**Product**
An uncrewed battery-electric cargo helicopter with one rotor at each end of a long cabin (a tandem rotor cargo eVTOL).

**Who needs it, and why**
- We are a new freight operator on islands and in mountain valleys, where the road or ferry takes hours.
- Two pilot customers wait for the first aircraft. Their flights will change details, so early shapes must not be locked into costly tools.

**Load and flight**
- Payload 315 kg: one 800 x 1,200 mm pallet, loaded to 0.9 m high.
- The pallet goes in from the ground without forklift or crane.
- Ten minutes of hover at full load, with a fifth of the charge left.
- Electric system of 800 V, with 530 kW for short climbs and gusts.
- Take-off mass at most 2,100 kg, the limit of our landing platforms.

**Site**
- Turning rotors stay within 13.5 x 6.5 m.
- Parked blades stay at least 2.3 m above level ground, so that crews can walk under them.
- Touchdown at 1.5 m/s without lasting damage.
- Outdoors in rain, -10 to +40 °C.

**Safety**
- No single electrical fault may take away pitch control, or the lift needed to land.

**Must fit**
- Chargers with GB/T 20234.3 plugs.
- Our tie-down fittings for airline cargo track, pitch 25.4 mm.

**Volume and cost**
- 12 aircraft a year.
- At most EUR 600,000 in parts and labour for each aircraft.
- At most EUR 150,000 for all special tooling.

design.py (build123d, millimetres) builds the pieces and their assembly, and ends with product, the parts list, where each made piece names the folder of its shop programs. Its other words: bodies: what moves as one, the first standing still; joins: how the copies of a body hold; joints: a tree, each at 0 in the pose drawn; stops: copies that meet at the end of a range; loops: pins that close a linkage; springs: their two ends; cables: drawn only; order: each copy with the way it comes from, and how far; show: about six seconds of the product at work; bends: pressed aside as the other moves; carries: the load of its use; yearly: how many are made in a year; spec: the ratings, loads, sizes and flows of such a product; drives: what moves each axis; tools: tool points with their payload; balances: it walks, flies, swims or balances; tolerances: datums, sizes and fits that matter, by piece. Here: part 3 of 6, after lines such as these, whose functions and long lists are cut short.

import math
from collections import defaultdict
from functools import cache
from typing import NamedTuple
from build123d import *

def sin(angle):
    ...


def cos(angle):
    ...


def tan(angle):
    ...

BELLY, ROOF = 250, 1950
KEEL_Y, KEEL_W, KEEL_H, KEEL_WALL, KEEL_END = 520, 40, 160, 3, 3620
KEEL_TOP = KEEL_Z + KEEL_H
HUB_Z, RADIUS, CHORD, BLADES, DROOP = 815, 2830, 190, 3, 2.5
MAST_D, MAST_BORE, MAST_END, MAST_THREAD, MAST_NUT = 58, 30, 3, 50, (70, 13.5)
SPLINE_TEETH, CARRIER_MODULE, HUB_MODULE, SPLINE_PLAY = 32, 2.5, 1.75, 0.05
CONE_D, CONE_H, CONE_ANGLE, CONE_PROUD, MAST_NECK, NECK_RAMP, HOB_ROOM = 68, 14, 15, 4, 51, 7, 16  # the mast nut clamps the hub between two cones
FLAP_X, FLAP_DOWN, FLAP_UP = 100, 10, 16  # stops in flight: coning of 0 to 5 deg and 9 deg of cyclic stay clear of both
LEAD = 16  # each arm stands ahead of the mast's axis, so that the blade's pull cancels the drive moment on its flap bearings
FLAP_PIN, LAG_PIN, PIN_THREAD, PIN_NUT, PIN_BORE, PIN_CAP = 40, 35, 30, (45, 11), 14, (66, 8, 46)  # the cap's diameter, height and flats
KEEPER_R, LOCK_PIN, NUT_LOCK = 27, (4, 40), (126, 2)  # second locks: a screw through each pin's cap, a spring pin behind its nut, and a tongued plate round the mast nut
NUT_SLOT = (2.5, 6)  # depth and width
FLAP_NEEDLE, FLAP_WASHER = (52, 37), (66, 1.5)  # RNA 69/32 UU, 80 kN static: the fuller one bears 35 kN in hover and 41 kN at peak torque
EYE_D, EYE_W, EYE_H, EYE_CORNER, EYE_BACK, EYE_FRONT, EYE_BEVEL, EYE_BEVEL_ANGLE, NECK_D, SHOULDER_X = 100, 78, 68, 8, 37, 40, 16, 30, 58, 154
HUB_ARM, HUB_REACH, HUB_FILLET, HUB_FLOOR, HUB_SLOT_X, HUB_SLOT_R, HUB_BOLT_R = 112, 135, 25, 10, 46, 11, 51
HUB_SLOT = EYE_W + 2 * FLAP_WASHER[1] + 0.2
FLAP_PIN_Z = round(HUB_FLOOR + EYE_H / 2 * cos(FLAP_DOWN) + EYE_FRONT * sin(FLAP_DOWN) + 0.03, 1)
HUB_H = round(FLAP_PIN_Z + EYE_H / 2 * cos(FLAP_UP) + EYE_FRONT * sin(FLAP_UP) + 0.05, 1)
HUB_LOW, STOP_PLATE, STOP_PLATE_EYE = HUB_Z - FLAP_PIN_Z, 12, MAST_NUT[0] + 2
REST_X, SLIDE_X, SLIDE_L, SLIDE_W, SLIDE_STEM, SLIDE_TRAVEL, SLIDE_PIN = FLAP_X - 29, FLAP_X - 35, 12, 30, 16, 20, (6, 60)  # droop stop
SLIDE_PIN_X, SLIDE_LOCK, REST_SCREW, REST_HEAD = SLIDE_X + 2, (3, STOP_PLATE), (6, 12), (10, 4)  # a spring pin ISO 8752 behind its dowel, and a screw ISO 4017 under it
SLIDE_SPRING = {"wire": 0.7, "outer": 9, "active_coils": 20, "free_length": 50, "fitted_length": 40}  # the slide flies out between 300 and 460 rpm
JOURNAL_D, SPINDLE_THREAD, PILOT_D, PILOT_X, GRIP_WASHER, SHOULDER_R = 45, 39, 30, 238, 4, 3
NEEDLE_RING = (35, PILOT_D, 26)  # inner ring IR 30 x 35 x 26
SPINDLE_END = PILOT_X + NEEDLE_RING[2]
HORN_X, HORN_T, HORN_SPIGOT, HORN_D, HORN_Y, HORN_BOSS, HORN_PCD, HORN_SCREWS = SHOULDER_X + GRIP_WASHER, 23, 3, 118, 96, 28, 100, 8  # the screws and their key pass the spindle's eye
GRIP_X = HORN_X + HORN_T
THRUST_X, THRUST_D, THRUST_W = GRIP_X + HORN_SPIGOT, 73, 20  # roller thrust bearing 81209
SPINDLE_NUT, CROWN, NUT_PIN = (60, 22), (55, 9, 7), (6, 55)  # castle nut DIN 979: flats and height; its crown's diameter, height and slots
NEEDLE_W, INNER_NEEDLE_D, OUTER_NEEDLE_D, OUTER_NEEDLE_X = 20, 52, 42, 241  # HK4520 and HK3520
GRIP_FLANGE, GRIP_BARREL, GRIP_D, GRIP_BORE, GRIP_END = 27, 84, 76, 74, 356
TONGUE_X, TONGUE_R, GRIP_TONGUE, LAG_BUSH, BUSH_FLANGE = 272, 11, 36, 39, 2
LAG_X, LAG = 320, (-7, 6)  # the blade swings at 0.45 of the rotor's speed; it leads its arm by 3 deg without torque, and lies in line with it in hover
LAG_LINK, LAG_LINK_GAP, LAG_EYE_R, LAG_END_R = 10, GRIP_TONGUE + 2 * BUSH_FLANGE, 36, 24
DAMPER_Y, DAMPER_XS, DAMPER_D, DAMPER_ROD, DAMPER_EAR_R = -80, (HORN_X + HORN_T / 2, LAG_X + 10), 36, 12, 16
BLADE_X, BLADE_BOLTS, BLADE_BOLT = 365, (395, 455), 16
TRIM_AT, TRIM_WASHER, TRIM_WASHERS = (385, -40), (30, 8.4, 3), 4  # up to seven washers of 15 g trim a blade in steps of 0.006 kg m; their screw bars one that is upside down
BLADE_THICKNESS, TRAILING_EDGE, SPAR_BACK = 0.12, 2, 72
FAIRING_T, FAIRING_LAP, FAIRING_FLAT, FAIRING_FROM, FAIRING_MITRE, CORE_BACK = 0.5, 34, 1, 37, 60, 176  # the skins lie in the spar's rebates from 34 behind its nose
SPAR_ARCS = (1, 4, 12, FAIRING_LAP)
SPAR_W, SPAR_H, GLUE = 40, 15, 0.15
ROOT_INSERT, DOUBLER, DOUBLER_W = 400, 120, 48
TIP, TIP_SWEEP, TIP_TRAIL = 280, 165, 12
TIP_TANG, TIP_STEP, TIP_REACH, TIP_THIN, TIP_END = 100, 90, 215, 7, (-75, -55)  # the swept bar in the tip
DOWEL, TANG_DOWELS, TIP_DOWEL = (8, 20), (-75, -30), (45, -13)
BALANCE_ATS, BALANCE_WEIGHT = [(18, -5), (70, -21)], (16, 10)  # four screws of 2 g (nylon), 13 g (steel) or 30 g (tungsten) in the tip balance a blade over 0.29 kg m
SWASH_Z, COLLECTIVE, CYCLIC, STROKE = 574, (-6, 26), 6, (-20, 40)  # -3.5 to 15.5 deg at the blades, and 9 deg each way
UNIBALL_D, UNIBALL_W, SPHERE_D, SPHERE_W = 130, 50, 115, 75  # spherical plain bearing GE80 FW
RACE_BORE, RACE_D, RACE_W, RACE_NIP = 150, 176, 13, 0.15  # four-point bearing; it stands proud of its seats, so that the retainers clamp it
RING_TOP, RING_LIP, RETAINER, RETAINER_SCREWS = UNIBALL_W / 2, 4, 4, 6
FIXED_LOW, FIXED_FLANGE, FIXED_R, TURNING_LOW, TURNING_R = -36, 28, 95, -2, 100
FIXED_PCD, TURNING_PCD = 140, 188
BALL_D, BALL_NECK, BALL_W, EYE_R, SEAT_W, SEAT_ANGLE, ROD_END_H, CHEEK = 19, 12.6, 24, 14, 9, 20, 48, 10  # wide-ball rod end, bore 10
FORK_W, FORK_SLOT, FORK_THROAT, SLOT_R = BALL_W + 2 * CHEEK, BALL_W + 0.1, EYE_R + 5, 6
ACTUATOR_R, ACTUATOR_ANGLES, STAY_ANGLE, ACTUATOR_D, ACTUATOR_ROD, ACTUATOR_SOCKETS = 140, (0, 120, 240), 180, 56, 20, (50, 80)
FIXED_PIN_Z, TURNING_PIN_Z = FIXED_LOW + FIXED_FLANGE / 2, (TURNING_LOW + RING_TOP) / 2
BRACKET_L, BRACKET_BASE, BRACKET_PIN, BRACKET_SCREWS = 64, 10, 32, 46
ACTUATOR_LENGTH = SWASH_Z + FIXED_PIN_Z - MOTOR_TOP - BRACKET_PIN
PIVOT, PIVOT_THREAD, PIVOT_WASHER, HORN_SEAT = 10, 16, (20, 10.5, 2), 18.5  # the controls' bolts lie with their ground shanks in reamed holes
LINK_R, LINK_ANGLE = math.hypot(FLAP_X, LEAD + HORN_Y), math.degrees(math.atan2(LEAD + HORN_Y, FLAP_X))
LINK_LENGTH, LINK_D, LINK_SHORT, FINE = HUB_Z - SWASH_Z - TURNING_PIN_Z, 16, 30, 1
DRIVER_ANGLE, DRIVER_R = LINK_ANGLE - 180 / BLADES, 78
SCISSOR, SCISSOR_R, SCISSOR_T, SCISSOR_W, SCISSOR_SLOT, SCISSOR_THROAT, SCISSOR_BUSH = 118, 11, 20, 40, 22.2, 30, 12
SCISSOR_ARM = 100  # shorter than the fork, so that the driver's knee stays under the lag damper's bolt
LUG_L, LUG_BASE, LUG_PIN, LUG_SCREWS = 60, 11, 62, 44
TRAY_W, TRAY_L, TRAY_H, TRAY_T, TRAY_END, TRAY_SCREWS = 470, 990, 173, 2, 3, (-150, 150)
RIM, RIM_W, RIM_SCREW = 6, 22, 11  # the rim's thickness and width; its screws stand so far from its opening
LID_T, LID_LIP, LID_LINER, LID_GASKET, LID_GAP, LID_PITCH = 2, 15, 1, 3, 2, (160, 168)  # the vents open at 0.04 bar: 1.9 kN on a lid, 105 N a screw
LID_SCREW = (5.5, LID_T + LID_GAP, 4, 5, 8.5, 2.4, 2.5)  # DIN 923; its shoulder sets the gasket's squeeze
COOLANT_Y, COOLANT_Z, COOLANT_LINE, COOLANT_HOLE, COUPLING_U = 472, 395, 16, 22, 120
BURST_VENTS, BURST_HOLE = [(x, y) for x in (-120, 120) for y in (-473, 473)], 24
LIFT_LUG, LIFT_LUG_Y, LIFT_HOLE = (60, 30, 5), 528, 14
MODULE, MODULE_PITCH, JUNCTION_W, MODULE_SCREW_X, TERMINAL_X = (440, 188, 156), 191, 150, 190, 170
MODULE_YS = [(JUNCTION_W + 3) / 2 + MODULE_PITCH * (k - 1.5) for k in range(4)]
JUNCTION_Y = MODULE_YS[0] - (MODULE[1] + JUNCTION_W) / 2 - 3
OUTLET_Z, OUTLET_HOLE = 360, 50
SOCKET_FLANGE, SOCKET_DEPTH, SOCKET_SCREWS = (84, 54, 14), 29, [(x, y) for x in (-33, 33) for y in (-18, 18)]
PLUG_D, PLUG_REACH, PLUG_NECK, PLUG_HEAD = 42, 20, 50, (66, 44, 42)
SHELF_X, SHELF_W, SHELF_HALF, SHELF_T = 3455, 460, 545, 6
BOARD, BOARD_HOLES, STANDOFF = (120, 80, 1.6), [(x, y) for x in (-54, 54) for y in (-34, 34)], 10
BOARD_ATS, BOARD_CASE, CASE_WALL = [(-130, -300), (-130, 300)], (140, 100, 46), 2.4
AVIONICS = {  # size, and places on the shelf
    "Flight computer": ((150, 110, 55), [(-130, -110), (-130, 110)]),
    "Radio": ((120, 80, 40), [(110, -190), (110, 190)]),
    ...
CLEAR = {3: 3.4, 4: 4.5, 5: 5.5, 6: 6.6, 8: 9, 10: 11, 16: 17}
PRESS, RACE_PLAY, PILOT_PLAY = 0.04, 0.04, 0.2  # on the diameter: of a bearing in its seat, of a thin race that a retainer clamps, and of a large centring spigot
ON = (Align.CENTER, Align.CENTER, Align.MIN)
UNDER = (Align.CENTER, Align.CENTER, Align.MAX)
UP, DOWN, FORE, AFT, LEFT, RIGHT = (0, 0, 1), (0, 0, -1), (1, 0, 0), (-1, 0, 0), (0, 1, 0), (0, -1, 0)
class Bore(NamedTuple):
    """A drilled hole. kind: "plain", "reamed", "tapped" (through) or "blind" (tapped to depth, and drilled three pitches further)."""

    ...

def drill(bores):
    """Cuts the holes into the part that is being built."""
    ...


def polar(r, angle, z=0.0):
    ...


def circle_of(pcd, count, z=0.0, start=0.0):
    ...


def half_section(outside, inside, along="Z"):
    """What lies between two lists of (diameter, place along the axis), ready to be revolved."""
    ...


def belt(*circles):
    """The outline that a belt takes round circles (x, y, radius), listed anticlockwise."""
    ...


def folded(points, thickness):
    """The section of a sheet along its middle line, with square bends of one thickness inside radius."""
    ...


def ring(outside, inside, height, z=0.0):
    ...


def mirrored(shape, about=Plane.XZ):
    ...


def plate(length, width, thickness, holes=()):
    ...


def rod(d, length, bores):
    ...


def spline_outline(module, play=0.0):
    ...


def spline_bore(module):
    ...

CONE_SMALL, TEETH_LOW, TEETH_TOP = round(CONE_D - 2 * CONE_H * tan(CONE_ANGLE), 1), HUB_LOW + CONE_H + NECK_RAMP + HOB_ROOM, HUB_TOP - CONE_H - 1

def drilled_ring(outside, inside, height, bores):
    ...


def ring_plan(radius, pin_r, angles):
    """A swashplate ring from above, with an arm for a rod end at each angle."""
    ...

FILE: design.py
def forked_plan(radius, pin_r, angles):
    with BuildSketch() as plan:
        add(ring_plan(radius, pin_r, angles))
        with Locations(*[Rot(0, 0, a) * Pos(pin_r - FORK_THROAT, 0) for a in angles]):
            RectangleRounded(4 * EYE_R, FORK_SLOT, SLOT_R, align=(Align.MIN, Align.CENTER), mode=Mode.SUBTRACT)
    return plan.sketch


def fork_bores(pin_r, angles, z):
    return [Bore(tuple(Vector(pin_r, -FORK_W / 2, z).rotate(Axis.Z, a)), polar(1, a + 90), PIVOT, FORK_W, "reamed") for a in angles]


RACE_Z = RING_TOP + RACE_NIP - RACE_W
FIXED_FORKS, TURNING_FORKS = (*ACTUATOR_ANGLES, STAY_ANGLE), (*[360 * k / BLADES for k in range(BLADES)], 180)
FIXED_BLANK, TURNING_BLANK = (2 * math.ceil(math.hypot(r + EYE_R, FORK_W / 2) + 1) for r in (ACTUATOR_R, LINK_R))
FIXED_OUTSIDE = [(FIXED_BLANK, FIXED_LOW), (FIXED_BLANK, FIXED_LOW + FIXED_FLANGE), (RACE_BORE + 2 * RING_LIP, FIXED_LOW + FIXED_FLANGE), (RACE_BORE + 2 * RING_LIP, RACE_Z),
                 (RACE_BORE - RACE_PLAY, RACE_Z), (RACE_BORE - RACE_PLAY, RING_TOP - 0.5), (RACE_BORE - 1, RING_TOP)]
FIXED_INSIDE = [(UNIBALL_D - 2 * RING_LIP, FIXED_LOW), (UNIBALL_D - 2 * RING_LIP, -RING_TOP), (UNIBALL_D - PRESS, -RING_TOP), (UNIBALL_D - PRESS, RING_TOP - 0.5), (UNIBALL_D + 1, RING_TOP)]
FIXED_BORES = fork_bores(ACTUATOR_R, FIXED_FORKS, FIXED_PIN_Z) + [Bore(at, DOWN, 4, 10, "blind") for at in circle_of(FIXED_PCD, RETAINER_SCREWS, RING_TOP, 30)]
TURNING_OUTSIDE = [(TURNING_BLANK, TURNING_LOW), (TURNING_BLANK, RING_TOP)]
TURNING_INSIDE = [(RACE_D - 2 * RING_LIP, TURNING_LOW), (RACE_D - 2 * RING_LIP, RACE_Z), (RACE_D + RACE_PLAY, RACE_Z), (RACE_D + RACE_PLAY, RING_TOP - 0.5), (RACE_D + 1, RING_TOP)]
TURNING_BORES = fork_bores(LINK_R, TURNING_FORKS, TURNING_PIN_Z) + [Bore(at, DOWN, 4, 10, "blind") for at in circle_of(TURNING_PCD, RETAINER_SCREWS, RING_TOP, 30)]


def make_fixed_ring():
    with BuildPart() as part:
        revolve(half_section(FIXED_OUTSIDE, FIXED_INSIDE), Axis.Z)
        extrude(forked_plan(FIXED_R, ACTUATOR_R, FIXED_FORKS), amount=50, both=True, mode=Mode.INTERSECT)
        drill(FIXED_BORES)
    return part.part


def make_turning_ring():
    with BuildPart() as part:
        revolve(half_section(TURNING_OUTSIDE, TURNING_INSIDE), Axis.Z)
        extrude(forked_plan(TURNING_R, LINK_R, TURNING_FORKS), amount=50, both=True, mode=Mode.INTERSECT)
        drill(TURNING_BORES)
    return part.part


def retainer(outside, inside, pcd):
    return drilled_ring(outside, inside, RETAINER, [Bore(at, UP, CLEAR[4], RETAINER) for at in circle_of(pcd, RETAINER_SCREWS, 0, 30)])


def make_inner_retainer():
    return retainer(RACE_BORE + 2 * RING_LIP, UNIBALL_D - 2 * RING_LIP, FIXED_PCD)


def make_outer_retainer():
    return retainer(2 * TURNING_R + 2, RACE_D - 2 * RING_LIP, TURNING_PCD)


def race(inner):
    middle = (RACE_BORE + RACE_D) / 2
    groove = [(middle, 0), (middle, 4), (middle + 3, RACE_W / 2), (middle, RACE_W - 4), (middle, RACE_W)]
    with BuildPart() as part:
        if inner:
            revolve(half_section([(d - 0.06, z) for d, z in groove], [(RACE_BORE, 0), (RACE_BORE, RACE_W)]), Axis.Z)
        else:
            revolve(half_section([(RACE_D, 0), (RACE_D, RACE_W)], [(d + 0.06, z) for d, z in groove]), Axis.Z)
    return part.part


def make_ball(width=BALL_W):
    """The wide ball of a rod end, with its bore along y. Ball and seat are drawn as cones"""
    half = [(BALL_D * cos(SEAT_ANGLE), BALL_D / 2 * sin(SEAT_ANGLE)), (BALL_NECK, math.sqrt(BALL_D**2 - BALL_NECK**2) / 2), (BALL_NECK, width / 2)]
    with BuildPart() as ball:
        revolve(half_section([(d, -s) for d, s in half[::-1]] + half, [(10.04, -width / 2), (10.04, width / 2)], "Y"), Axis.Y)
    return ball.part


def ball_seat(ball, outside, width, angle, along):
    throat = (ball + 0.06) / cos(angle)
    mouth = throat - width * tan(angle)
    with BuildPart() as seat:
        revolve(half_section([(outside, -width / 2), (outside, width / 2)], [(mouth, -width / 2), (throat, 0), (mouth, width / 2)], along), getattr(Axis, along))
    return seat.part


def eye():
    return ball_seat(BALL_D, 2 * EYE_R, SEAT_W, SEAT_ANGLE, "Y")

def make_rod_end():
    with BuildPart() as body:
        revolve(half_section([(8.6, -ROD_END_H), (10, 1 - ROD_END_H), (10, -EYE_R - 2), (8, 2 - EYE_R)], [(0, -ROD_END_H), (0, 2 - EYE_R)]), Axis.Z)
        add(eye())
    return body.part


ACTUATOR_CASE = ACTUATOR_LENGTH + STROKE[0] - 32


def make_actuator_case():
    with BuildPart() as body:
        revolve(half_section([(8, EYE_R - 2), (14, EYE_R + 6), (ACTUATOR_D - 10, EYE_R + 14), (ACTUATOR_D, EYE_R + 19), (ACTUATOR_D, ACTUATOR_CASE - 35), (36, ACTUATOR_CASE - 25), (36, ACTUATOR_CASE)],
                             [(0, EYE_R - 2), (0, 60), (ACTUATOR_ROD + 0.1, 60), (ACTUATOR_ROD + 0.1, ACTUATOR_CASE)]), Axis.Z)
        add(eye())
        with Locations(*[(ACTUATOR_D / 2, 0, z) for z in ACTUATOR_SOCKETS]):
            Cylinder(8, 20, rotation=(0, 90, 0))  # a keyed socket for each channel
    return body.part


def make_actuator_rod():
    with BuildPart() as body:
        length = ACTUATOR_LENGTH + STROKE[0] - 60
        revolve(half_section([(ACTUATOR_ROD, -length), (ACTUATOR_ROD, -EYE_R - 12), (12, -EYE_R - 6), (8, 2 - EYE_R)], [(0, -length), (0, 2 - EYE_R)]), Axis.Z)
        add(eye())
    return body.part


def lug_side(length, base, pin):
    """A foot with a round-topped upright, from the side."""
    with BuildSketch() as side:
        Rectangle(length, base, align=(Align.CENTER, Align.MIN))
        Rectangle(2 * SCISSOR_R, pin, align=(Align.CENTER, Align.MIN))
        fillet([v for v in side.vertices() if abs(v.Y - base) < 0.01 and abs(abs(v.X) - SCISSOR_R) < 0.01], 5.5)
        with Locations((0, pin)):
            Circle(SCISSOR_R)
    return side.sketch


BRACKET_BORES = [Bore((x, 0, BRACKET_BASE), DOWN, CLEAR[8], BRACKET_BASE) for x in (-BRACKET_SCREWS / 2, BRACKET_SCREWS / 2)]
BRACKET_BORES += [Bore((0, -FORK_W / 2, BRACKET_PIN), LEFT, PIVOT, FORK_W, "reamed")]


def make_actuator_bracket():
    with BuildPart() as bracket:
        with BuildSketch(Plane.XZ):
            Polygon((-BRACKET_L / 2, 0), (BRACKET_L / 2, 0), (BRACKET_L / 2, BRACKET_BASE), (EYE_R * cos(35), BRACKET_PIN + EYE_R * sin(35)),
                    (-EYE_R * cos(35), BRACKET_PIN + EYE_R * sin(35)), (-BRACKET_L / 2, BRACKET_BASE), align=None)
            with Locations((0, BRACKET_PIN)):
                Circle(EYE_R)
        extrude(amount=FORK_W / 2, both=True)
        with Locations((0, 0, BRACKET_BASE)):
            Box(BRACKET_L, FORK_SLOT, 2 * BRACKET_PIN, align=ON, mode=Mode.SUBTRACT)
        drill(BRACKET_BORES)
    return bracket.part


LUG_BORES = [Bore((x, 0, LUG_BASE), DOWN, CLEAR[6], LUG_BASE) for x in (-LUG_SCREWS / 2, LUG_SCREWS / 2)]
LUG_BORES += [Bore((0, -SCISSOR_T / 2, LUG_PIN), LEFT, SCISSOR_BUSH, SCISSOR_T, "reamed")]


def make_scissor_lug():
    with BuildPart() as lug:
        extrude(Plane.XZ * lug_side(LUG_L, LUG_BASE, LUG_PIN), amount=SCISSOR_T / 2, both=True)
        drill(LUG_BORES)
    return lug.part


SCISSOR_BORES = [Bore((0, -SCISSOR_W / 2, z), LEFT, 10, SCISSOR_W, "reamed") for z in (0, SCISSOR)]


def make_scissor_fork():
    with BuildPart() as link:
        with BuildSketch(Plane.XZ):
            with Locations((0, SCISSOR / 2)):
                SlotCenterToCenter(SCISSOR, 2 * SCISSOR_R, rotation=90)
        extrude(amount=SCISSOR_W / 2, both=True)
        with BuildSketch(Plane.YZ):
            with Locations((0, 0), (0, SCISSOR)):
                RectangleRounded(SCISSOR_SLOT, 2 * SCISSOR_THROAT, SLOT_R)
        extrude(amount=EYE_R, both=True, mode=Mode.SUBTRACT)
        drill(SCISSOR_BORES)
    return link.part


ARM_END = SCISSOR_ARM - LINK_SHORT
ARM_BORES = [Bore((0, -SCISSOR_T / 2, 0), LEFT, SCISSOR_BUSH, SCISSOR_T, "reamed"), Bore((0, 0, ARM_END), DOWN, 10, 24, "blind")]


def make_scissor_arm():
    with BuildPart() as link:
        with BuildSketch(Plane.XZ):
            Circle(SCISSOR_R)
            Rectangle(2 * SCISSOR_R, ARM_END, align=(Align.CENTER, Align.MIN))
        extrude(amount=SCISSOR_T / 2, both=True)
        drill(ARM_BORES)
    return link.part


LINK_BAR = LINK_LENGTH - 2 * LINK_SHORT
LINK_BORES = [Bore((0, 0, 0), UP, 10, 24, "blind", FINE), Bore((0, 0, LINK_BAR), DOWN, 10, 24, "blind")]
LINK_TOMMY = [Bore((0, -LINK_D / 2, LINK_BAR / 2), LEFT, 5, LINK_D)]


def make_pitch_link():
    """Its two threads differ by 0.5 in pitch: turned in place by a tommy bar, it tracks the blade by 0.3 deg a turn."""
    return rod(LINK_D, LINK_BAR, LINK_BORES + LINK_TOMMY)


def flanged_bush(bore, outside, length, flange, thickness):
    with BuildPart() as bush:
        revolve(half_section([(outside - 0.8, thickness - length), (outside, thickness - length + 0.8), (outside, 0), (flange, 0), (flange, thickness)],
                             [(bore + 0.03, thickness - length), (bore + 0.03, thickness)]), Axis.Z)
    return bush.part


# Rotor head

ARMS = [360 * k / BLADES for k in range(BLADES)]
HUB_BOLTS = circle_of(2 * HUB_BOLT_R, BLADES, 0, 180 / BLADES)


def hub_plan(sense=1):
    with BuildSketch() as plan:
        with Locations(*[Rot(0, 0, a) * Pos(0, sense * LEAD) for a in ARMS]):
            RectangleRounded(HUB_REACH, HUB_ARM, 4, align=(Align.MIN, Align.CENTER))
        fillet([v for v in plan.vertices() if Vector(v).length < HUB_ARM], HUB_FILLET)
    return plan.sketch


def cheek_bores(sense, z, *hole):
    """Through each arm from its trailing side."""
    return [Bore(tuple(Vector(FLAP_X, sense * (LEAD - HUB_ARM / 2), z).rotate(Axis.Z, a)), polar(1, a + 90 * sense), *hole) for a in ARMS]


def flap_bores(sense):
    return cheek_bores(sense, FLAP_PIN_Z, FLAP_PIN, HUB_ARM)


def hub_taps(sense):
    """For the lug of the scissors, and for the screws that keep the flap pins from turning."""
    lug = [Bore(polar(DRIVER_R + dr * LUG_SCREWS / 2, sense * (ARMS[-1] + DRIVER_ANGLE)), UP, 6, HUB_FLOOR, "tapped") for dr in (-1, 1)]
    return lug + cheek_bores(sense, FLAP_PIN_Z + KEEPER_R, 6, (HUB_ARM - HUB_SLOT) / 2, "tapped")


HUB_BOLT_BORES = [Bore(at, UP, CLEAR[10], HUB_H) for at in HUB_BOLTS]
HUB_INSIDE = [(CONE_D, 0), (CONE_SMALL, CONE_H), (CONE_SMALL, CONE_H + NECK_RAMP), (spline_bore(HUB_MODULE), CONE_H + NECK_RAMP + 1), (spline_bore(HUB_MODULE), HUB_H - CONE_H - 1),
              (CONE_SMALL, HUB_H - CONE_H), (CONE_D, HUB_H)]


def make_hub():
    """The floor of each fork is its blade's lower stop in flight."""
    with BuildPart() as hub:
        with BuildSketch():
            add(hub_plan())
            add(spline_outline(HUB_MODULE, SPLINE_PLAY), mode=Mode.SUBTRACT)
        extrude(amount=HUB_H)
        revolve(half_section(HUB_INSIDE, [(0, 0), (0, HUB_H)]), Axis.Z, mode=Mode.SUBTRACT)
        with BuildSketch(Plane.XY.offset(HUB_FLOOR)):
            with Locations(*[Rot(0, 0, a) * Pos(HUB_SLOT_X, LEAD) for a in ARMS]):
                RectangleRounded(HUB_REACH, HUB_SLOT, HUB_SLOT_R, align=(Align.MIN, Align.CENTER))
        extrude(amount=HUB_H, mode=Mode.SUBTRACT)
        drill(flap_bores(1) + HUB_BOLT_BORES + hub_taps(1))
    return hub.part


def make_mirrored_hub():
    """For the rear rotor, which turns the other way."""
    return mirrored(make_hub())


HUB_CONE_OUTSIDE = [(CONE_SMALL + 2 * tan(CONE_ANGLE), 1 - CONE_H), (CONE_D, 0), (CONE_D, CONE_PROUD)]
HUB_CONE_INSIDE = [(MAST_THREAD + 0.05, 1 - CONE_H), (MAST_THREAD + 0.05, CONE_PROUD)]


def make_hub_cone():
    """z = 0 is the top of the hub."""
    with BuildPart() as cone:
        revolve(half_section(HUB_CONE_OUTSIDE, HUB_CONE_INSIDE), Axis.Z)
    return cone.part


SPRING_SEAT_X = SLIDE_X + SLIDE_L + SLIDE_SPRING["fitted_length"]
STOP_PLATE_BORES = [Bore(at, UP, CLEAR[10], STOP_PLATE) for at in HUB_BOLTS]
SLIDE_PIN_BORES = [Bore(tuple(Vector(HUB_REACH, LEAD, STOP_PLATE / 2).rotate(Axis.Z, a)), polar(-1, a), SLIDE_PIN[0], HUB_REACH - SPRING_SEAT_X, "reamed") for a in ARMS]
SLIDE_LOCK_X = SLIDE_PIN_X + SLIDE_PIN[1] + SLIDE_LOCK[0] / 2 + 0.5
SLIDE_LOCK_BORES = [Bore(tuple(Vector(SLIDE_LOCK_X, LEAD).rotate(Axis.Z, a)), UP, *SLIDE_LOCK) for a in ARMS]


def stop_plate_plan():
    with BuildSketch() as plan:
        add(hub_plan())
        Circle(STOP_PLATE_EYE / 2, mode=Mode.SUBTRACT)
        with Locations(*[Rot(0, 0, a) * Pos(SLIDE_X, LEAD) for a in ARMS]):
            Rectangle(SLIDE_L + SLIDE_TRAVEL, SLIDE_STEM + 0.5, align=(Align.MIN, Align.CENTER), mode=Mode.SUBTRACT)
            Rectangle(SPRING_SEAT_X - SLIDE_X, SLIDE_SPRING["outer"] + 1.5, align=(Align.MIN, Align.CENTER), mode=Mode.SUBTRACT)
    return plan.sketch


def make_stop_plate():
    """It is bolted on the hub, turned over on the rear one. Its tips are the blades' upper stops, and a droop stop slides in each of its windows."""
    with BuildPart() as plate:
        extrude(stop_plate_plan(), amount=STOP_PLATE)
        drill(STOP_PLATE_BORES + SLIDE_LOCK_BORES + SLIDE_PIN_BORES)
    return plate.part


def make_nut_lock():
    """The hub's bolts hold it, and its tongues stand in the slots of the mast nut; it fits every 30 deg."""
    (outside, thickness), (depth, width) = NUT_LOCK, NUT_SLOT
    with BuildPart() as lock:
        with BuildSketch():
            Circle(outside / 2)
            Circle(MAST_NUT[0] / 2 + 0.3, mode=Mode.SUBTRACT)
            with PolarLocations(MAST_NUT[0] / 2 + 0.3, 4):
                Rectangle(2 * depth, width - 0.4)
        extrude(amount=thickness)
        drill([Bore(at, UP, CLEAR[10], thickness) for at in HUB_BOLTS])
    return lock.part


REST_TOP = (EYE_H / 2 + REST_HEAD[1]) / cos(DROOP) + (FLAP_X - SLIDE_X) * tan(DROOP)  # the plane of the screw's head in the spindle's tail, over the flap pin, at the slide's inner end
SLIDE_FLANGE, SOLE_STOCK = round(HUB_H - FLAP_PIN_Z - REST_TOP - 0.03, 2), 1
SLIDE_BORES = [Bore((0, STOP_PLATE / 2, SLIDE_L), DOWN, SLIDE_PIN[0] + 0.2, SLIDE_L)]


def slide_section():
    """As it is cut, before its sole is milled."""
    with BuildSketch() as section:
        Rectangle(SLIDE_W, SLIDE_FLANGE + SOLE_STOCK, align=(Align.CENTER, Align.MAX))
        Rectangle(SLIDE_STEM, STOP_PLATE, align=(Align.CENTER, Align.MIN))
    return section.sketch


def make_droop_stop():
    """At rest its flange lies between the stop plate and the spindle's tail, whose screw bears flat on its sloping sole. As the rotor speeds up, it flies out against its spring."""
    with BuildPart() as slide:
        extrude(slide_section(), amount=SLIDE_L)
        split(bisect_by=Plane((0, -SLIDE_FLANGE, 0), z_dir=(0, cos(DROOP), sin(DROOP))))
        drill(SLIDE_BORES)
    return slide.part


def make_droop_spring():
    return ring(SLIDE_SPRING["outer"], SLIDE_SPRING["outer"] - 2 * SLIDE_SPRING["wire"], SLIDE_SPRING["fitted_length"])


LOCK_PIN_Z = -PIN_NUT[1] - LOCK_PIN[0] / 2 - 0.1
PIN_TIP, LAG_STACK = -PIN_NUT[1] - LOCK_PIN[0] - 2.5, LAG_LINK_GAP + 2 * LAG_LINK
HINGE_PINS = {"Flap pin": (FLAP_PIN, HUB_ARM, FORE), "Lag pin": (LAG_PIN, LAG_STACK, LEFT)}  # diameter, length, and the side from which the spring pin comes


def pin_outline(name):
    d, length, _ = HINGE_PINS[name]
    return [(PIN_THREAD - 2.4, PIN_TIP), (PIN_THREAD, PIN_TIP + 1.2), (PIN_THREAD, -2.5), (PIN_THREAD - 2.3, -2.5), (PIN_THREAD - 2.3, 0), (d - 1, 0), (d - 0.03, 1),
            (d - 0.03, length), (PIN_CAP[0], length), (PIN_CAP[0], length + PIN_CAP[1])]


def pin_bores(name):
    _, length, side = HINGE_PINS[name]
    return [Bore((KEEPER_R, 0, length + PIN_CAP[1]), DOWN, CLEAR[6], PIN_CAP[1]), Bore(tuple(Vector(side) * PIN_THREAD / 2 + (0, 0, LOCK_PIN_Z)), tuple(-Vector(side)), LOCK_PIN[0], PIN_THREAD)]


def hinge_pin(name):
    """z = 0 is the shoulder on which its nut is tightened. The screw through its cap keeps it from turning, and holds it without the nut."""
    outline = pin_outline(name)
    with BuildPart() as pin:
        revolve(half_section(outline, [(PIN_BORE, PIN_TIP), (PIN_BORE, outline[-1][1])]), Axis.Z)
        Box(2 * PIN_CAP[0], PIN_CAP[2], 3 * outline[-1][1], mode=Mode.INTERSECT)
        drill(pin_bores(name))
    return pin.part


def make_flap_pin():
    return hinge_pin("Flap pin")


def make_lag_pin():
    return hinge_pin("Lag pin")


def slotted_nut(thread, outside, height):
    with BuildPart() as nut:
        add(ring(outside, thread, height))
        with PolarLocations(outside / 2, 4):
            Box(2 * NUT_SLOT[0], NUT_SLOT[1], 2 * height, mode=Mode.SUBTRACT)
    return nut.part


NUT_X = THRUST_X + THRUST_W
CROWN_X = NUT_X + SPINDLE_NUT[1]
NUT_PIN_X = CROWN_X + NUT_PIN[0] / 2 + 1
SPINDLE_OUTSIDE = [(EYE_D, FLAP_X - EYE_BACK), (EYE_D, FLAP_X + EYE_FRONT), (NECK_D, FLAP_X + EYE_FRONT), (NECK_D, SHOULDER_X), (JOURNAL_D - 0.03, SHOULDER_X), (JOURNAL_D - 0.03, NUT_X),
                   (SPINDLE_THREAD - 2.3, NUT_X), (SPINDLE_THREAD - 2.3, NUT_X + 3), (SPINDLE_THREAD, NUT_X + 3), (SPINDLE_THREAD, CROWN_X - 1), (SPINDLE_THREAD - 2.5, CROWN_X + 0.5),
                   (SPINDLE_THREAD - 2.5, PILOT_X), (PILOT_D - 1, PILOT_X), (PILOT_D - 1, PILOT_X + 3), (PILOT_D + PRESS, PILOT_X + 3), (PILOT_D + PRESS, SPINDLE_END - 1), (PILOT_D - 2, SPINDLE_END)]
SPINDLE_BORES = [Bore((REST_X, 0, EYE_H / 2), DOWN, 6, 14, "blind"), Bore((NUT_PIN_X, 0, SPINDLE_THREAD / 2), DOWN, NUT_PIN[0], SPINDLE_THREAD)]
SPINDLE_EYE = Bore((FLAP_X, -EYE_W / 2, 0), LEFT, FLAP_NEEDLE[0] - PRESS, EYE_W)


def make_spindle():
    """Its nut is tightened against the end of the journal and pinned; the journal's length leaves the grip 0.1 of end play."""
    tail, thin = FLAP_X - EYE_BACK, EYE_H / 2 - EYE_BEVEL * tan(EYE_BEVEL_ANGLE)
    with BuildPart() as spindle:
        revolve(half_section(SPINDLE_OUTSIDE, [(0, tail), (0, SPINDLE_END)], "X"), Axis.X)
        fillet([e for e in spindle.edges().filter_by(GeomType.CIRCLE) if any(abs(e.arc_center.X - x) < 0.01 and e.radius <= d / 2 + 0.01 for d, x in SPINDLE_OUTSIDE[2:5:2])], SHOULDER_R)
        with BuildSketch(Plane.XZ):
            Polygon((tail, -thin), (tail + EYE_BEVEL, -EYE_H / 2), (SPINDLE_END, -EYE_H / 2), (SPINDLE_END, EYE_H / 2), (tail, EYE_H / 2), align=None)
        extrude(amount=EYE_W, both=True, mode=Mode.INTERSECT)
        with BuildSketch(Plane.YZ):
            RectangleRounded(EYE_W, EYE_H, EYE_CORNER)
        extrude(amount=SPINDLE_END, mode=Mode.INTERSECT)
        drill([*SPINDLE_BORES, SPINDLE_EYE])
    return spindle.part


def make_spindle_nut():
    crown, height, slot = CROWN
    with BuildPart() as castle:
        add(hexagon(*SPINDLE_NUT))
        Cylinder(crown / 2, SPINDLE_NUT[1] + height, align=ON)
        with Locations((0, 0, SPINDLE_NUT[1])):
            with PolarLocations(0, 3, angular_range=180):
                Box(2 * crown, slot, height, align=ON, mode=Mode.SUBTRACT)
        Cylinder(SPINDLE_THREAD / 2, SPINDLE_NUT[1] + height, align=ON, mode=Mode.SUBTRACT)
    return castle.part


def make_grip_washer():
    """Its chamfer clears the fillet at the spindle's shoulder."""
    bore, thickness, relief = JOURNAL_D + 0.1, GRIP_WASHER - 0.1, SHOULDER_R
    with BuildPart() as washer:
        revolve(half_section([(NECK_D + 4, 0), (NECK_D + 4, thickness)], [(bore + 2 * relief, 0), (bore, relief), (bore, thickness)]), Axis.Z)
    return washer.part


HORN_CIRCLE = [(y, z) for y, z, _ in circle_of(HORN_PCD, HORN_SCREWS, 0, 180 / HORN_SCREWS)]
HORN_BALL_X = FLAP_X + BALL_W / 2
HORN_BORES = [Bore((HORN_X, y, z), FORE, CLEAR[8], HORN_T) for y, z in HORN_CIRCLE] + [Bore((HORN_BALL_X + HORN_SEAT, HORN_Y, 0), FORE, 8, 13, "blind")]
HORN_PIVOT = Bore((HORN_BALL_X, HORN_Y, 0), FORE, PIVOT, HORN_SEAT, "reamed")  # deeper than the shoulder of its screw reaches, so that the head clamps the ball
HORN_FORK_BORES = [Bore((DAMPER_XS[0], DAMPER_Y, FORK_W / 2), DOWN, PIVOT, FORK_W, "reamed")]


def horn_plan():
    with BuildSketch() as plan:
        add(belt((0, 0, HORN_D / 2), (HORN_Y, 0, HORN_BOSS / 2)))
        RectangleRounded(EYE_R - DAMPER_Y, FORK_W, 4, align=(Align.MAX, Align.CENTER))
        fillet([v for v in plan.vertices() if v.X < 0 and abs(Vector(v).length - HORN_D / 2) < 0.01 and abs(abs(v.Y) - FORK_W / 2) < 0.01], TONGUE_R)
    return plan.sketch


def make_pitch_horn():
    """It closes the grip and carries its pull to the thrust bearing. It holds the pitch link's ball on the flap axis, and the lag damper in its fork."""
    with BuildPart() as horn:
        with BuildSketch(Plane.YZ.offset(HORN_X)):
            add(horn_plan())
            with Locations((DAMPER_Y + FORK_THROAT, 0)):
                RectangleRounded(4 * EYE_R, FORK_SLOT, SLOT_R, align=(Align.MAX, Align.CENTER), mode=Mode.SUBTRACT)
        extrude(amount=HORN_T, dir=FORE)
        with BuildSketch(Plane.YZ.offset(GRIP_X)):
            Circle(GRIP_BORE / 2 - 0.03)
        extrude(amount=HORN_SPIGOT)
        with BuildSketch(Plane.YZ.offset(HORN_BALL_X)):
            with Locations((HORN_Y, 0)):
                Circle(HORN_BOSS / 2 - 1)
        extrude(amount=HORN_X - HORN_BALL_X)
        drill(HORN_BORES + HORN_FORK_BORES + [HORN_PIVOT, Bore((HORN_X, 0, 0), FORE, INNER_NEEDLE_D - PRESS, THRUST_X - HORN_X)])
    return horn.part


GRIP_OUTSIDE = [(HORN_D, GRIP_X), (HORN_D, GRIP_X + GRIP_FLANGE), (GRIP_BARREL + 6, GRIP_X + GRIP_FLANGE), (GRIP_BARREL, GRIP_X + GRIP_FLANGE + 3), (GRIP_BARREL, OUTER_NEEDLE_X + 4),
                (GRIP_D, OUTER_NEEDLE_X + NEEDLE_W + 6), (GRIP_D, GRIP_END - 8), (GRIP_D - 8, GRIP_END)]
GRIP_INSIDE = [(GRIP_BORE + 1, GRIP_X), (GRIP_BORE, GRIP_X + 0.5), (GRIP_BORE, CROWN_X + CROWN[1]), (GRIP_BORE - 6, OUTER_NEEDLE_X - 2), (OUTER_NEEDLE_D + 2, OUTER_NEEDLE_X - 2),
               (OUTER_NEEDLE_D - PRESS, OUTER_NEEDLE_X), (OUTER_NEEDLE_D - PRESS, OUTER_NEEDLE_X + NEEDLE_W), (NEEDLE_RING[0] + 3, OUTER_NEEDLE_X + NEEDLE_W), (NEEDLE_RING[0] + 3, SPINDLE_END + 2)]
GRIP_BORES = [Bore((GRIP_X, y, z), FORE, 8, 19, "blind") for y, z in HORN_CIRCLE]


def make_grip():
    """It ends in the tongue of the lag hinge."""
    with BuildPart() as grip:
        revolve(half_section(GRIP_OUTSIDE, GRIP_INSIDE + [(0, SPINDLE_END + 2), (0, GRIP_END)], "X"), Axis.X)
        with BuildSketch(Plane.XZ):
            with Locations(*[(TONGUE_X, side * (GRIP_TONGUE + GRIP_D) / 2) for side in (-1, 1)]):
                RectangleRounded(2 * DOUBLER, GRIP_D, TONGUE_R, align=(Align.MIN, Align.CENTER))
        extrude(amount=GRIP_D, both=True, mode=Mode.SUBTRACT)
        drill([*GRIP_BORES, Bore((LAG_X, 0, GRIP_TONGUE / 2), DOWN, LAG_BUSH, GRIP_TONGUE)])
    return grip.part


LAG_LINK_BORES = [Bore((x, 0, LAG_LINK), DOWN, BLADE_BOLT, LAG_LINK, "reamed") for x in BLADE_BOLTS]
LAG_LINK_BORES += [Bore((DAMPER_XS[1], DAMPER_Y, LAG_LINK), DOWN, PIVOT, LAG_LINK, "reamed"), Bore((*TRIM_AT, LAG_LINK), DOWN, 8, LAG_LINK, "tapped"),
                   Bore((LAG_X + KEEPER_R, 0, LAG_LINK), DOWN, 6, LAG_LINK, "tapped")]


def make_lag_link():
    """A pair of these holds the blade's root on the lag pin, and the damper's rod behind it."""
    with BuildPart() as link:
        extrude(belt((LAG_X, 0, LAG_EYE_R), (DAMPER_XS[1], DAMPER_Y, DAMPER_EAR_R), (BLADE_BOLTS[1], 0, LAG_END_R)), amount=LAG_LINK, dir=UP)
        drill([*LAG_LINK_BORES, Bore((LAG_X, 0, 0), UP, LAG_PIN, LAG_LINK)])
    return link.part


DAMPER_LENGTH = DAMPER_XS[1] - DAMPER_XS[0]
DAMPER_STROKE = [round(math.dist((DAMPER_XS[0] - LAG_X, DAMPER_Y, 0), Vector(DAMPER_XS[1] - LAG_X, DAMPER_Y).rotate(Axis.Z, -a)) - DAMPER_LENGTH, 2) for a in LAG[::-1]]
DAMPER_CASE = DAMPER_LENGTH - 40


def make_damper_case():
    """The ends of its stroke are the lag stops."""
    with BuildPart() as body:
        revolve(half_section([(8, EYE_R - 2), (14, EYE_R + 4), (DAMPER_D - 8, EYE_R + 10), (DAMPER_D, EYE_R + 14), (DAMPER_D, DAMPER_CASE - 4), (DAMPER_D - 8, DAMPER_CASE)],
                             [(0, EYE_R - 2), (0, 60), (DAMPER_ROD + 0.1, 60), (DAMPER_ROD + 0.1, DAMPER_CASE)]), Axis.Z)
        add(eye())
    return body.part


def make_damper_rod():
    length = math.floor((DAMPER_LENGTH + DAMPER_STROKE[0] - 60) * 10) / 10
    with BuildPart() as body:
        revolve(half_section([(DAMPER_ROD, -length), (DAMPER_ROD, -EYE_R - 4), (8, 2 - EYE_R)], [(0, -length), (0, 2 - EYE_R)]), Axis.Z)
        add(eye())
    return body.part


# Blade


def half_thickness(back):
    """Of the aerofoil, at a distance behind its leading edge."""
    s = back / CHORD
    return 5 * BLADE_THICKNESS * CHORD * (0.2969 * math.sqrt(s) - 0.126 * s - 0.3516 * s**2 + 0.2843 * s**3 - 0.1036 * s**4) + s**4 * TRAILING_EDGE / 2


def aerofoil(chord=CHORD, nose=CHORD / 4):
    """In (y, z), with the pitch axis at a quarter of the full chord."""
    stations = [CHORD * (1 - cos(90 * k / 12)) for k in range(12, 0, -1)]
    upper = [(nose - b * chord / CHORD, half_thickness(b) * max(chord / CHORD, 0.5)) for b in stations]
    with BuildSketch() as section:
        with BuildLine():
            Spline(*upper, (nose, 0), *[(y, -z) for y, z in upper[::-1]])
            Line((upper[0][0], -upper[0][1]), upper[0])
        make_face()
    return section.sketch


def on_aerofoil(back, side=1):
    return Vector(CHORD / 4 - back, side * half_thickness(back))


def fairing_arcs(inset=0.0, side=1):
    """Three points of each arc of a skin, inset from the outside: over the spar, and from there to the trailing edge."""
    lap = Edge.make_three_point_arc(*[on_aerofoil(back, side) for back in (FAIRING_LAP, (FAIRING_LAP + SPAR_BACK) / 2, SPAR_BACK)])
    rear = Edge.make_tangent_arc(lap @ 1 + (lap % 1) * FAIRING_FLAT, lap % 1, (CHORD / 4 - CHORD, side * (FAIRING_T + GLUE / 2)))
    return [[p + (arc.arc_center - p).normalized() * inset for p in (arc @ 0, arc @ 0.5, arc @ 1)] for arc in (lap, rear)]


def blade_section():
    """The front of the aerofoil, in arcs, with a rebate for each skin."""
    rebates = {side: fairing_arcs(FAIRING_T + GLUE, side)[0] for side in (-1, 1)}
    with BuildSketch() as section:
        with BuildLine():
            ThreePointArc(on_aerofoil(SPAR_ARCS[0]), (CHORD / 4, 0), on_aerofoil(SPAR_ARCS[0], -1))
            for side, rebate in rebates.items():
                for start, end in zip(SPAR_ARCS, SPAR_ARCS[1:]):
                    ThreePointArc(*[on_aerofoil(back, side) for back in (start, (start + end) / 2, end)])
                Line(on_aerofoil(FAIRING_LAP, side), rebate[0])
                ThreePointArc(*rebate)
            Line(rebates[1][-1], rebates[-1][-1])
        make_face()
        Rectangle(SPAR_W + 2 * GLUE, SPAR_H + 2 * GLUE, mode=Mode.SUBTRACT)
    return section.sketch


def fairing_section():
    outside, inside = fairing_arcs(), fairing_arcs(FAIRING_T)
    with BuildSketch() as section:
        with BuildLine():
            for lap, rear in (outside, inside):
                ThreePointArc(*lap)
                Line(lap[-1], rear[0])
                ThreePointArc(*rear)
            Line(outside[0][0], inside[0][0])
            Line(outside[1][-1], inside[1][-1])
        make_face()
    return section.sketch


def core_section():
    rear = Edge.make_three_point_arc(*fairing_arcs(FAIRING_T + GLUE)[1]).trim(0, (CORE_BACK - SPAR_BACK) / (CHORD - SPAR_BACK))
    roof = [rear @ 0, rear @ 0.5, rear @ 1]
    floor, front = [Vector(p.X, -p.Y) for p in roof], CHORD / 4 - SPAR_BACK - GLUE
    with BuildSketch() as section:
        with BuildLine():
            ThreePointArc(*roof)
            Line(roof[-1], floor[-1])
            ThreePointArc(*floor)
            Polyline(floor[0], (front, floor[0].Y), (front, roof[0].Y), roof[0])
        make_face()
    return section.sketch


BLADE_LENGTH = RADIUS - TIP - BLADE_X
FAIRING_CUT = FAIRING_FROM + (CHORD / 4 - SPAR_BACK) * tan(FAIRING_MITRE)  # where the mitre crosses the pitch axis


def root_bores(top, depth):
    return [Bore((x - BLADE_X, 0, top), DOWN, BLADE_BOLT, depth, "reamed") for x in BLADE_BOLTS]


def dowel_bores(places, thickness):
    return [Bore((x, y, thickness / 2), DOWN, DOWEL[0], thickness, "reamed") for x, y in places]


BLADE_BORES = root_bores(LAG_LINK_GAP / 2, LAG_LINK_GAP)
BLADE_DOWEL_BORES = dowel_bores([(BLADE_LENGTH + x, 0) for x in TANG_DOWELS], 24)  # reamed H7 through spar and tip weight together, once these are bonded; they stay a pair


def make_blade():
    """The spar, which is the nose of the aerofoil and carries all its loads. The erosion tape over its leading edge and the tip's is left out"""
    with BuildPart() as blade:
        extrude(Plane.YZ * blade_section(), amount=BLADE_LENGTH, dir=FORE)
        drill(BLADE_BORES + BLADE_DOWEL_BORES)
    return blade.part


FAIRING_ROOT = [(0, CHORD / 4 - SPAR_BACK - FAIRING_FLAT / 2), (FAIRING_FROM, CHORD / 4 - SPAR_BACK - FAIRING_FLAT / 2), (FAIRING_FROM + CHORD * tan(FAIRING_MITRE), CHORD / 4 - SPAR_BACK - CHORD)]
FAIRING_HOLE = BLADE_BOLT + 0.4


def make_blade_fairing():
    """A skin of the aerofoil's rear. It grows as the spar does; epoxy holds its pull of 4 kN on a lap of 38, and the blade bolts pass through its root."""
    with BuildPart() as fairing:
        extrude(Plane.YZ * fairing_section(), amount=BLADE_LENGTH, dir=FORE)
        with BuildSketch():
            Polygon(*FAIRING_ROOT, (0, FAIRING_ROOT[-1][1]), align=None)
        extrude(amount=LAG_LINK_GAP, both=True, mode=Mode.SUBTRACT)
        drill([Bore((x - BLADE_X, 0, 0), UP, FAIRING_HOLE, LAG_LINK_GAP) for x in BLADE_BOLTS])
    return fairing.part


def make_mirrored_blade_fairing():
    return mirrored(make_blade_fairing(), Plane.XY)


def make_fairing_core():
    """Rigid PMI foam keeps the skins in shape. The epoxy that closes the trailing edge and the root is left out"""
    with BuildPart() as core:
        extrude(Plane.YZ * core_section(), amount=BLADE_LENGTH, dir=FORE)
        split(bisect_by=Plane((FAIRING_CUT, 0, 0), z_dir=polar(1, FAIRING_MITRE)))
    return core.part


def doubler_section():
    with BuildSketch() as section:
        with Locations((0, 5)):
            Rectangle(DOUBLER_W, LAG_LINK_GAP / 2 - 5, align=(Align.CENTER, Align.MIN))
        add(Pos(0, 0.05) * aerofoil(), mode=Mode.SUBTRACT)
    return section.sketch


def make_root_doubler():
    with BuildPart() as doubler:
        extrude(Plane.YZ * doubler_section(), amount=DOUBLER, dir=FORE)
        drill(root_bores(LAG_LINK_GAP / 2, LAG_LINK_GAP / 2))
    return doubler.part


def make_root_insert():
    with BuildPart() as bar:
        Box(ROOT_INSERT, SPAR_W, SPAR_H, align=(Align.MIN, Align.CENTER, Align.CENTER))
        drill(root_bores(SPAR_H / 2, SPAR_H))
    return bar.part


TANG_BORES, TIP_BORES = dowel_bores([(x, 0) for x in TANG_DOWELS], SPAR_H), dowel_bores([TIP_DOWEL], SPAR_H)
BALANCE_BORES = [Bore((*at, SPAR_H / 2), DOWN, BALANCE_WEIGHT[0], SPAR_H, "tapped") for at in BALANCE_ATS]


def tip_plan(grow=0.0):
    """x = 0 is the end of the spar. The swept part tapers, so that the tip slides on along it."""
    with BuildSketch() as plan:
        Polygon((-TIP_TANG, -SPAR_W / 2), (0, -SPAR_W / 2), (TIP_REACH, TIP_END[0]), (TIP_REACH, TIP_END[1]), (0, SPAR_W / 2), (-TIP_TANG, SPAR_W / 2), align=None)
        fillet(plan.vertices().sort_by_distance((0, -SPAR_W / 2))[0], TONGUE_R)
        if grow:
            offset(amount=grow, kind=Kind.INTERSECTION)
    return plan.sketch

def tip_bar(grow=0.0):
    with BuildPart() as bar:
        extrude(tip_plan(grow), amount=SPAR_H / 2 + grow, both=True)
        with Locations(*[(TIP_STEP + grow, 0, side * (TIP_THIN / 2 + grow + SPAR_H / 2)) for side in (-1, 1)]):
            Box(TIP, CHORD, SPAR_H, align=(Align.MIN, Align.CENTER, Align.CENTER), mode=Mode.SUBTRACT)
    return bar.part


def make_tip_weight():
    """It is bonded in the spar, reamed together with it and pinned, and carries the tip over three quarters of its length."""
    with BuildPart() as bar:
        add(tip_bar())
        drill(TANG_BORES + TIP_BORES + BALANCE_BORES)
    return bar.part


def make_blade_tip():
    """The leading edge sweeps back to a point near the trailing edge. Its layers run along the span."""
    with BuildPart() as tip:
        sections = []
        for share in (k / 14 for k in range(15)):
            sweep_back, trail = TIP_SWEEP * share**2.6, TIP_TRAIL * share**2
            sections.append(Plane.YZ.offset(TIP * share) * aerofoil(CHORD - sweep_back + trail, CHORD / 4 - sweep_back))
        loft(sections)
        add(tip_bar(GLUE), mode=Mode.SUBTRACT)
        drill([Bore((*TIP_DOWEL, SPAR_H), DOWN, DOWEL[0] + 2 * GLUE, 2 * SPAR_H), *[Bore((*at, SPAR_H), DOWN, BALANCE_WEIGHT[0] + 1, 2 * SPAR_H) for at in BALANCE_ATS]])
    return tip.part


def make_balance_weight():
    """Two are jammed against each other, one from each face of the tip, and lie under the erosion tape."""
    d, length = BALANCE_WEIGHT
    return socket_screw([(d - 3, 0), (d, 1), (d, length - 1), (d - 2, length)], 8, length / 2)


# Batteries and avionics

KEEL_SCREWS = [(x, y) for x in TRAY_SCREWS for y in (-KEEL_Y, KEEL_Y)]
MODULE_SCREWS = [(x, y) for x in (-MODULE_SCREW_X, MODULE_SCREW_X) for y in (JUNCTION_Y, *MODULE_YS)]
TRAY_FLOOR, TROUGH_HALF, RIM_OPENING = TRAY_T - TRAY_H, TRAY_L / 2 - TRAY_END, (TRAY_W - 2 * TRAY_T, TRAY_L - 2 * TRAY_END)
LID_W, LID_HALF, LID_Z = RIM_OPENING[0] + 2 * RIM_W, TROUGH_HALF + RIM_W - 1, RIM + LID_GAP
LID_SCREWS = [(side * (RIM_OPENING[0] / 2 + RIM_SCREW), LID_PITCH[1] * k) for side in (-1, 1) for k in range(-3, 4)]
LID_SCREWS += [(dx * LID_PITCH[0] / 2, end * LID_PITCH[1] * 3) for end in (-1, 1) for dx in (-1, 1)]
LID_HOLES = [(x, y, LID_SCREW[0] + 0.5) for x, y in LID_SCREWS]
RIM_BORES = [Bore((x, y, RIM), DOWN, LID_SCREW[2], RIM, "tapped") for x, y in LID_SCREWS]
TRAY_HOLES = [(x, y, CLEAR[6]) for x, y in MODULE_SCREWS] + [(x, y, BURST_HOLE) for x, y in BURST_VENTS]


def lipped(width, lip, thickness):
    return [(-width / 2, lip), (-width / 2, thickness / 2), (width / 2, thickness / 2), (width / 2, lip)]


TRAY_SECTION, LID_SECTION = lipped(TRAY_W - TRAY_T, TRAY_H, TRAY_T), lipped(LID_W - LID_T, LID_LIP, LID_T)


def channel(section, thickness, half, holes):
    with BuildPart() as sheet:
        extrude(Plane.XZ * folded(section, thickness), amount=half, both=True)
        drill([Bore((x, y, 0), UP, d, thickness) for x, y, d in holes])
    return sheet.part


def make_battery_tray():
    """A trough, welded gas-tight to its two ends and its rim. z = 0 is its underside. The modules' screws are set with sealant."""
    with BuildPart() as tray:
        add(channel(TRAY_SECTION, TRAY_T, TROUGH_HALF, TRAY_HOLES))
        drill([Bore((-TRAY_W / 2, y, COOLANT_Z - KEEL_TOP + TRAY_H), FORE, COOLANT_HOLE, TRAY_W) for y in (-COOLANT_Y, COOLANT_Y)])
    return tray.part


def tray_end(holes=()):
    """It takes the pack's weight from the side walls up to the rim. It lies flat, in (x, z), with the rim at 0."""
    with BuildPart() as end:
        with BuildSketch() as outline:
            Rectangle(TRAY_W, TRAY_H, align=(Align.CENTER, Align.MAX))
            fillet(outline.vertices().group_by(Axis.Y)[0], 2 * TRAY_T)
        extrude(amount=TRAY_END)
        drill([Bore((x, z + OUTLET_Z - KEEL_TOP, 0), UP, d, TRAY_END) for x, z, d in holes])
    return end.part


def make_tray_end():
    return tray_end()


def make_tray_socket_end():
    return tray_end([(0, 0, OUTLET_HOLE), *[(x, z, CLEAR[5]) for x, z in SOCKET_SCREWS]])


def make_tray_rim():
    """Its ends lie on the keels, and the lid's gasket lies on it all round."""
    with BuildPart() as rim:
        with BuildSketch():
            RectangleRounded(LID_W, 2 * KEEL_Y + KEEL_W, 10)
            RectangleRounded(*RIM_OPENING, 3, mode=Mode.SUBTRACT)
        extrude(amount=RIM)
        drill(RIM_BORES + [Bore((x, y, 0), UP, CLEAR[6], RIM) for x, y in KEEL_SCREWS])
    return rim.part


def make_lid_gasket():
    """Silicone foam, squeezed by a third."""
    with BuildPart() as gasket:
        add(plate(LID_W - 4 * LID_T, 2 * LID_HALF, LID_GASKET, LID_HOLES))
        Box(*RIM_OPENING, LID_GASKET, align=ON, mode=Mode.SUBTRACT)
    return gasket.part


def make_battery_lid():
    return channel(LID_SECTION, LID_T, LID_HALF, LID_HOLES)


def make_lid_liner():
    """It keeps the busbars from the lid, and a cell's fire from the floor."""
    return plate(MODULE[0] + 10, TRAY_L - 30, LID_LINER)


SOCKET_BORES = [Bore((x, y, -TRAY_END), DOWN, 5, 9, "blind") for x, y in SOCKET_SCREWS]


def make_pack_socket():
    """It closes the tray's end from inside with the seal in its flange, and is tight without its plug. z = 0 is the outside of the tray."""
    with BuildPart() as socket:
        with BuildSketch(Plane.XY.offset(-TRAY_END)):
            RectangleRounded(*SOCKET_FLANGE[:2], 8)
        extrude(amount=-SOCKET_FLANGE[2])
        Cylinder(OUTLET_HOLE / 2 - 0.2, SOCKET_DEPTH, align=UNDER)
        drill([*SOCKET_BORES, Bore((0, 0, 0), DOWN, PLUG_D, PLUG_REACH)])
    return socket.part


def make_pack_plug():
    """It reaches through the keel, and its coupling sleeve is turned from outside, so that a shut pack is unplugged. The leads leave toward +x."""
    with BuildPart() as plug:
        revolve(half_section([(PLUG_D - 2, -PLUG_REACH), (PLUG_D, 1 - PLUG_REACH), (PLUG_D, PLUG_NECK)], [(0, -PLUG_REACH), (0, PLUG_NECK)]), Axis.Z)
        with BuildSketch(Plane.XY.offset(PLUG_NECK)):
            with Locations(((PLUG_HEAD[0] - PLUG_HEAD[1]) / 2, 0)):
                RectangleRounded(*PLUG_HEAD[:2], 4)
        extrude(amount=PLUG_HEAD[2])
    return plug.part


def make_burst_vent():
    """Its spout leads the gas of a failing cell out through the belly; a membrane closes it. z = 0 is the tray's floor."""
    reach = KEEL_TOP + TRAY_FLOOR - BELLY + 3
    with BuildPart() as vent:
        revolve(half_section([(BURST_HOLE - 1, -reach), (BURST_HOLE, 1 - reach), (BURST_HOLE, 0), (BURST_HOLE + 6, 0), (BURST_HOLE + 6, 2)], [(BURST_HOLE - 3, -reach), (BURST_HOLE - 3, 1.5), (0, 1.5), (0, 2)]), Axis.Z)
    return vent.part


def make_lifting_lug():
    width, height, thickness = LIFT_LUG
    with BuildPart() as lug:
        with BuildSketch() as outline:
            Rectangle(width, height, align=(Align.CENTER, Align.MIN))
            fillet(outline.vertices().group_by(Axis.Y)[-1], LIFT_HOLE)
            with Locations((0, height / 2)):
                Circle(LIFT_HOLE / 2, mode=Mode.SUBTRACT)
        extrude(amount=thickness)
    return lug.part


def ears(size):
    """Where a unit on the shelf is screwed down."""
    return [(side * (size[0] / 2 + 8), 0) for side in (-1, 1)]


SHELF_UNITS = [*AVIONICS.values(), (BOARD_CASE, BOARD_ATS)]
SHELF_HOLES = [(x, y, CLEAR[6]) for x, y in KEEL_SCREWS]
SHELF_BORES = [Bore((x + dx, y + dy, SHELF_T), DOWN, 5, SHELF_T, "tapped") for size, places in SHELF_UNITS for x, y in places for dx, dy in ears(size)]
SHELF_BORES += [Bore((x + dx, y + dy, SHELF_T), DOWN, CLEAR[3], SHELF_T) for x, y in BOARD_ATS for dx, dy in BOARD_HOLES]


def make_avionics_shelf():
    """Two beams are welded under it. Its units are screwed on from above."""
    with BuildPart() as shelf:
        with BuildSketch():
            RectangleRounded(SHELF_W, 2 * SHELF_HALF, 10)
        extrude(amount=SHELF_T)
        drill(SHELF_BORES + [Bore((x, y, 0), UP, d, SHELF_T) for x, y, d in SHELF_HOLES])
    return shelf.part
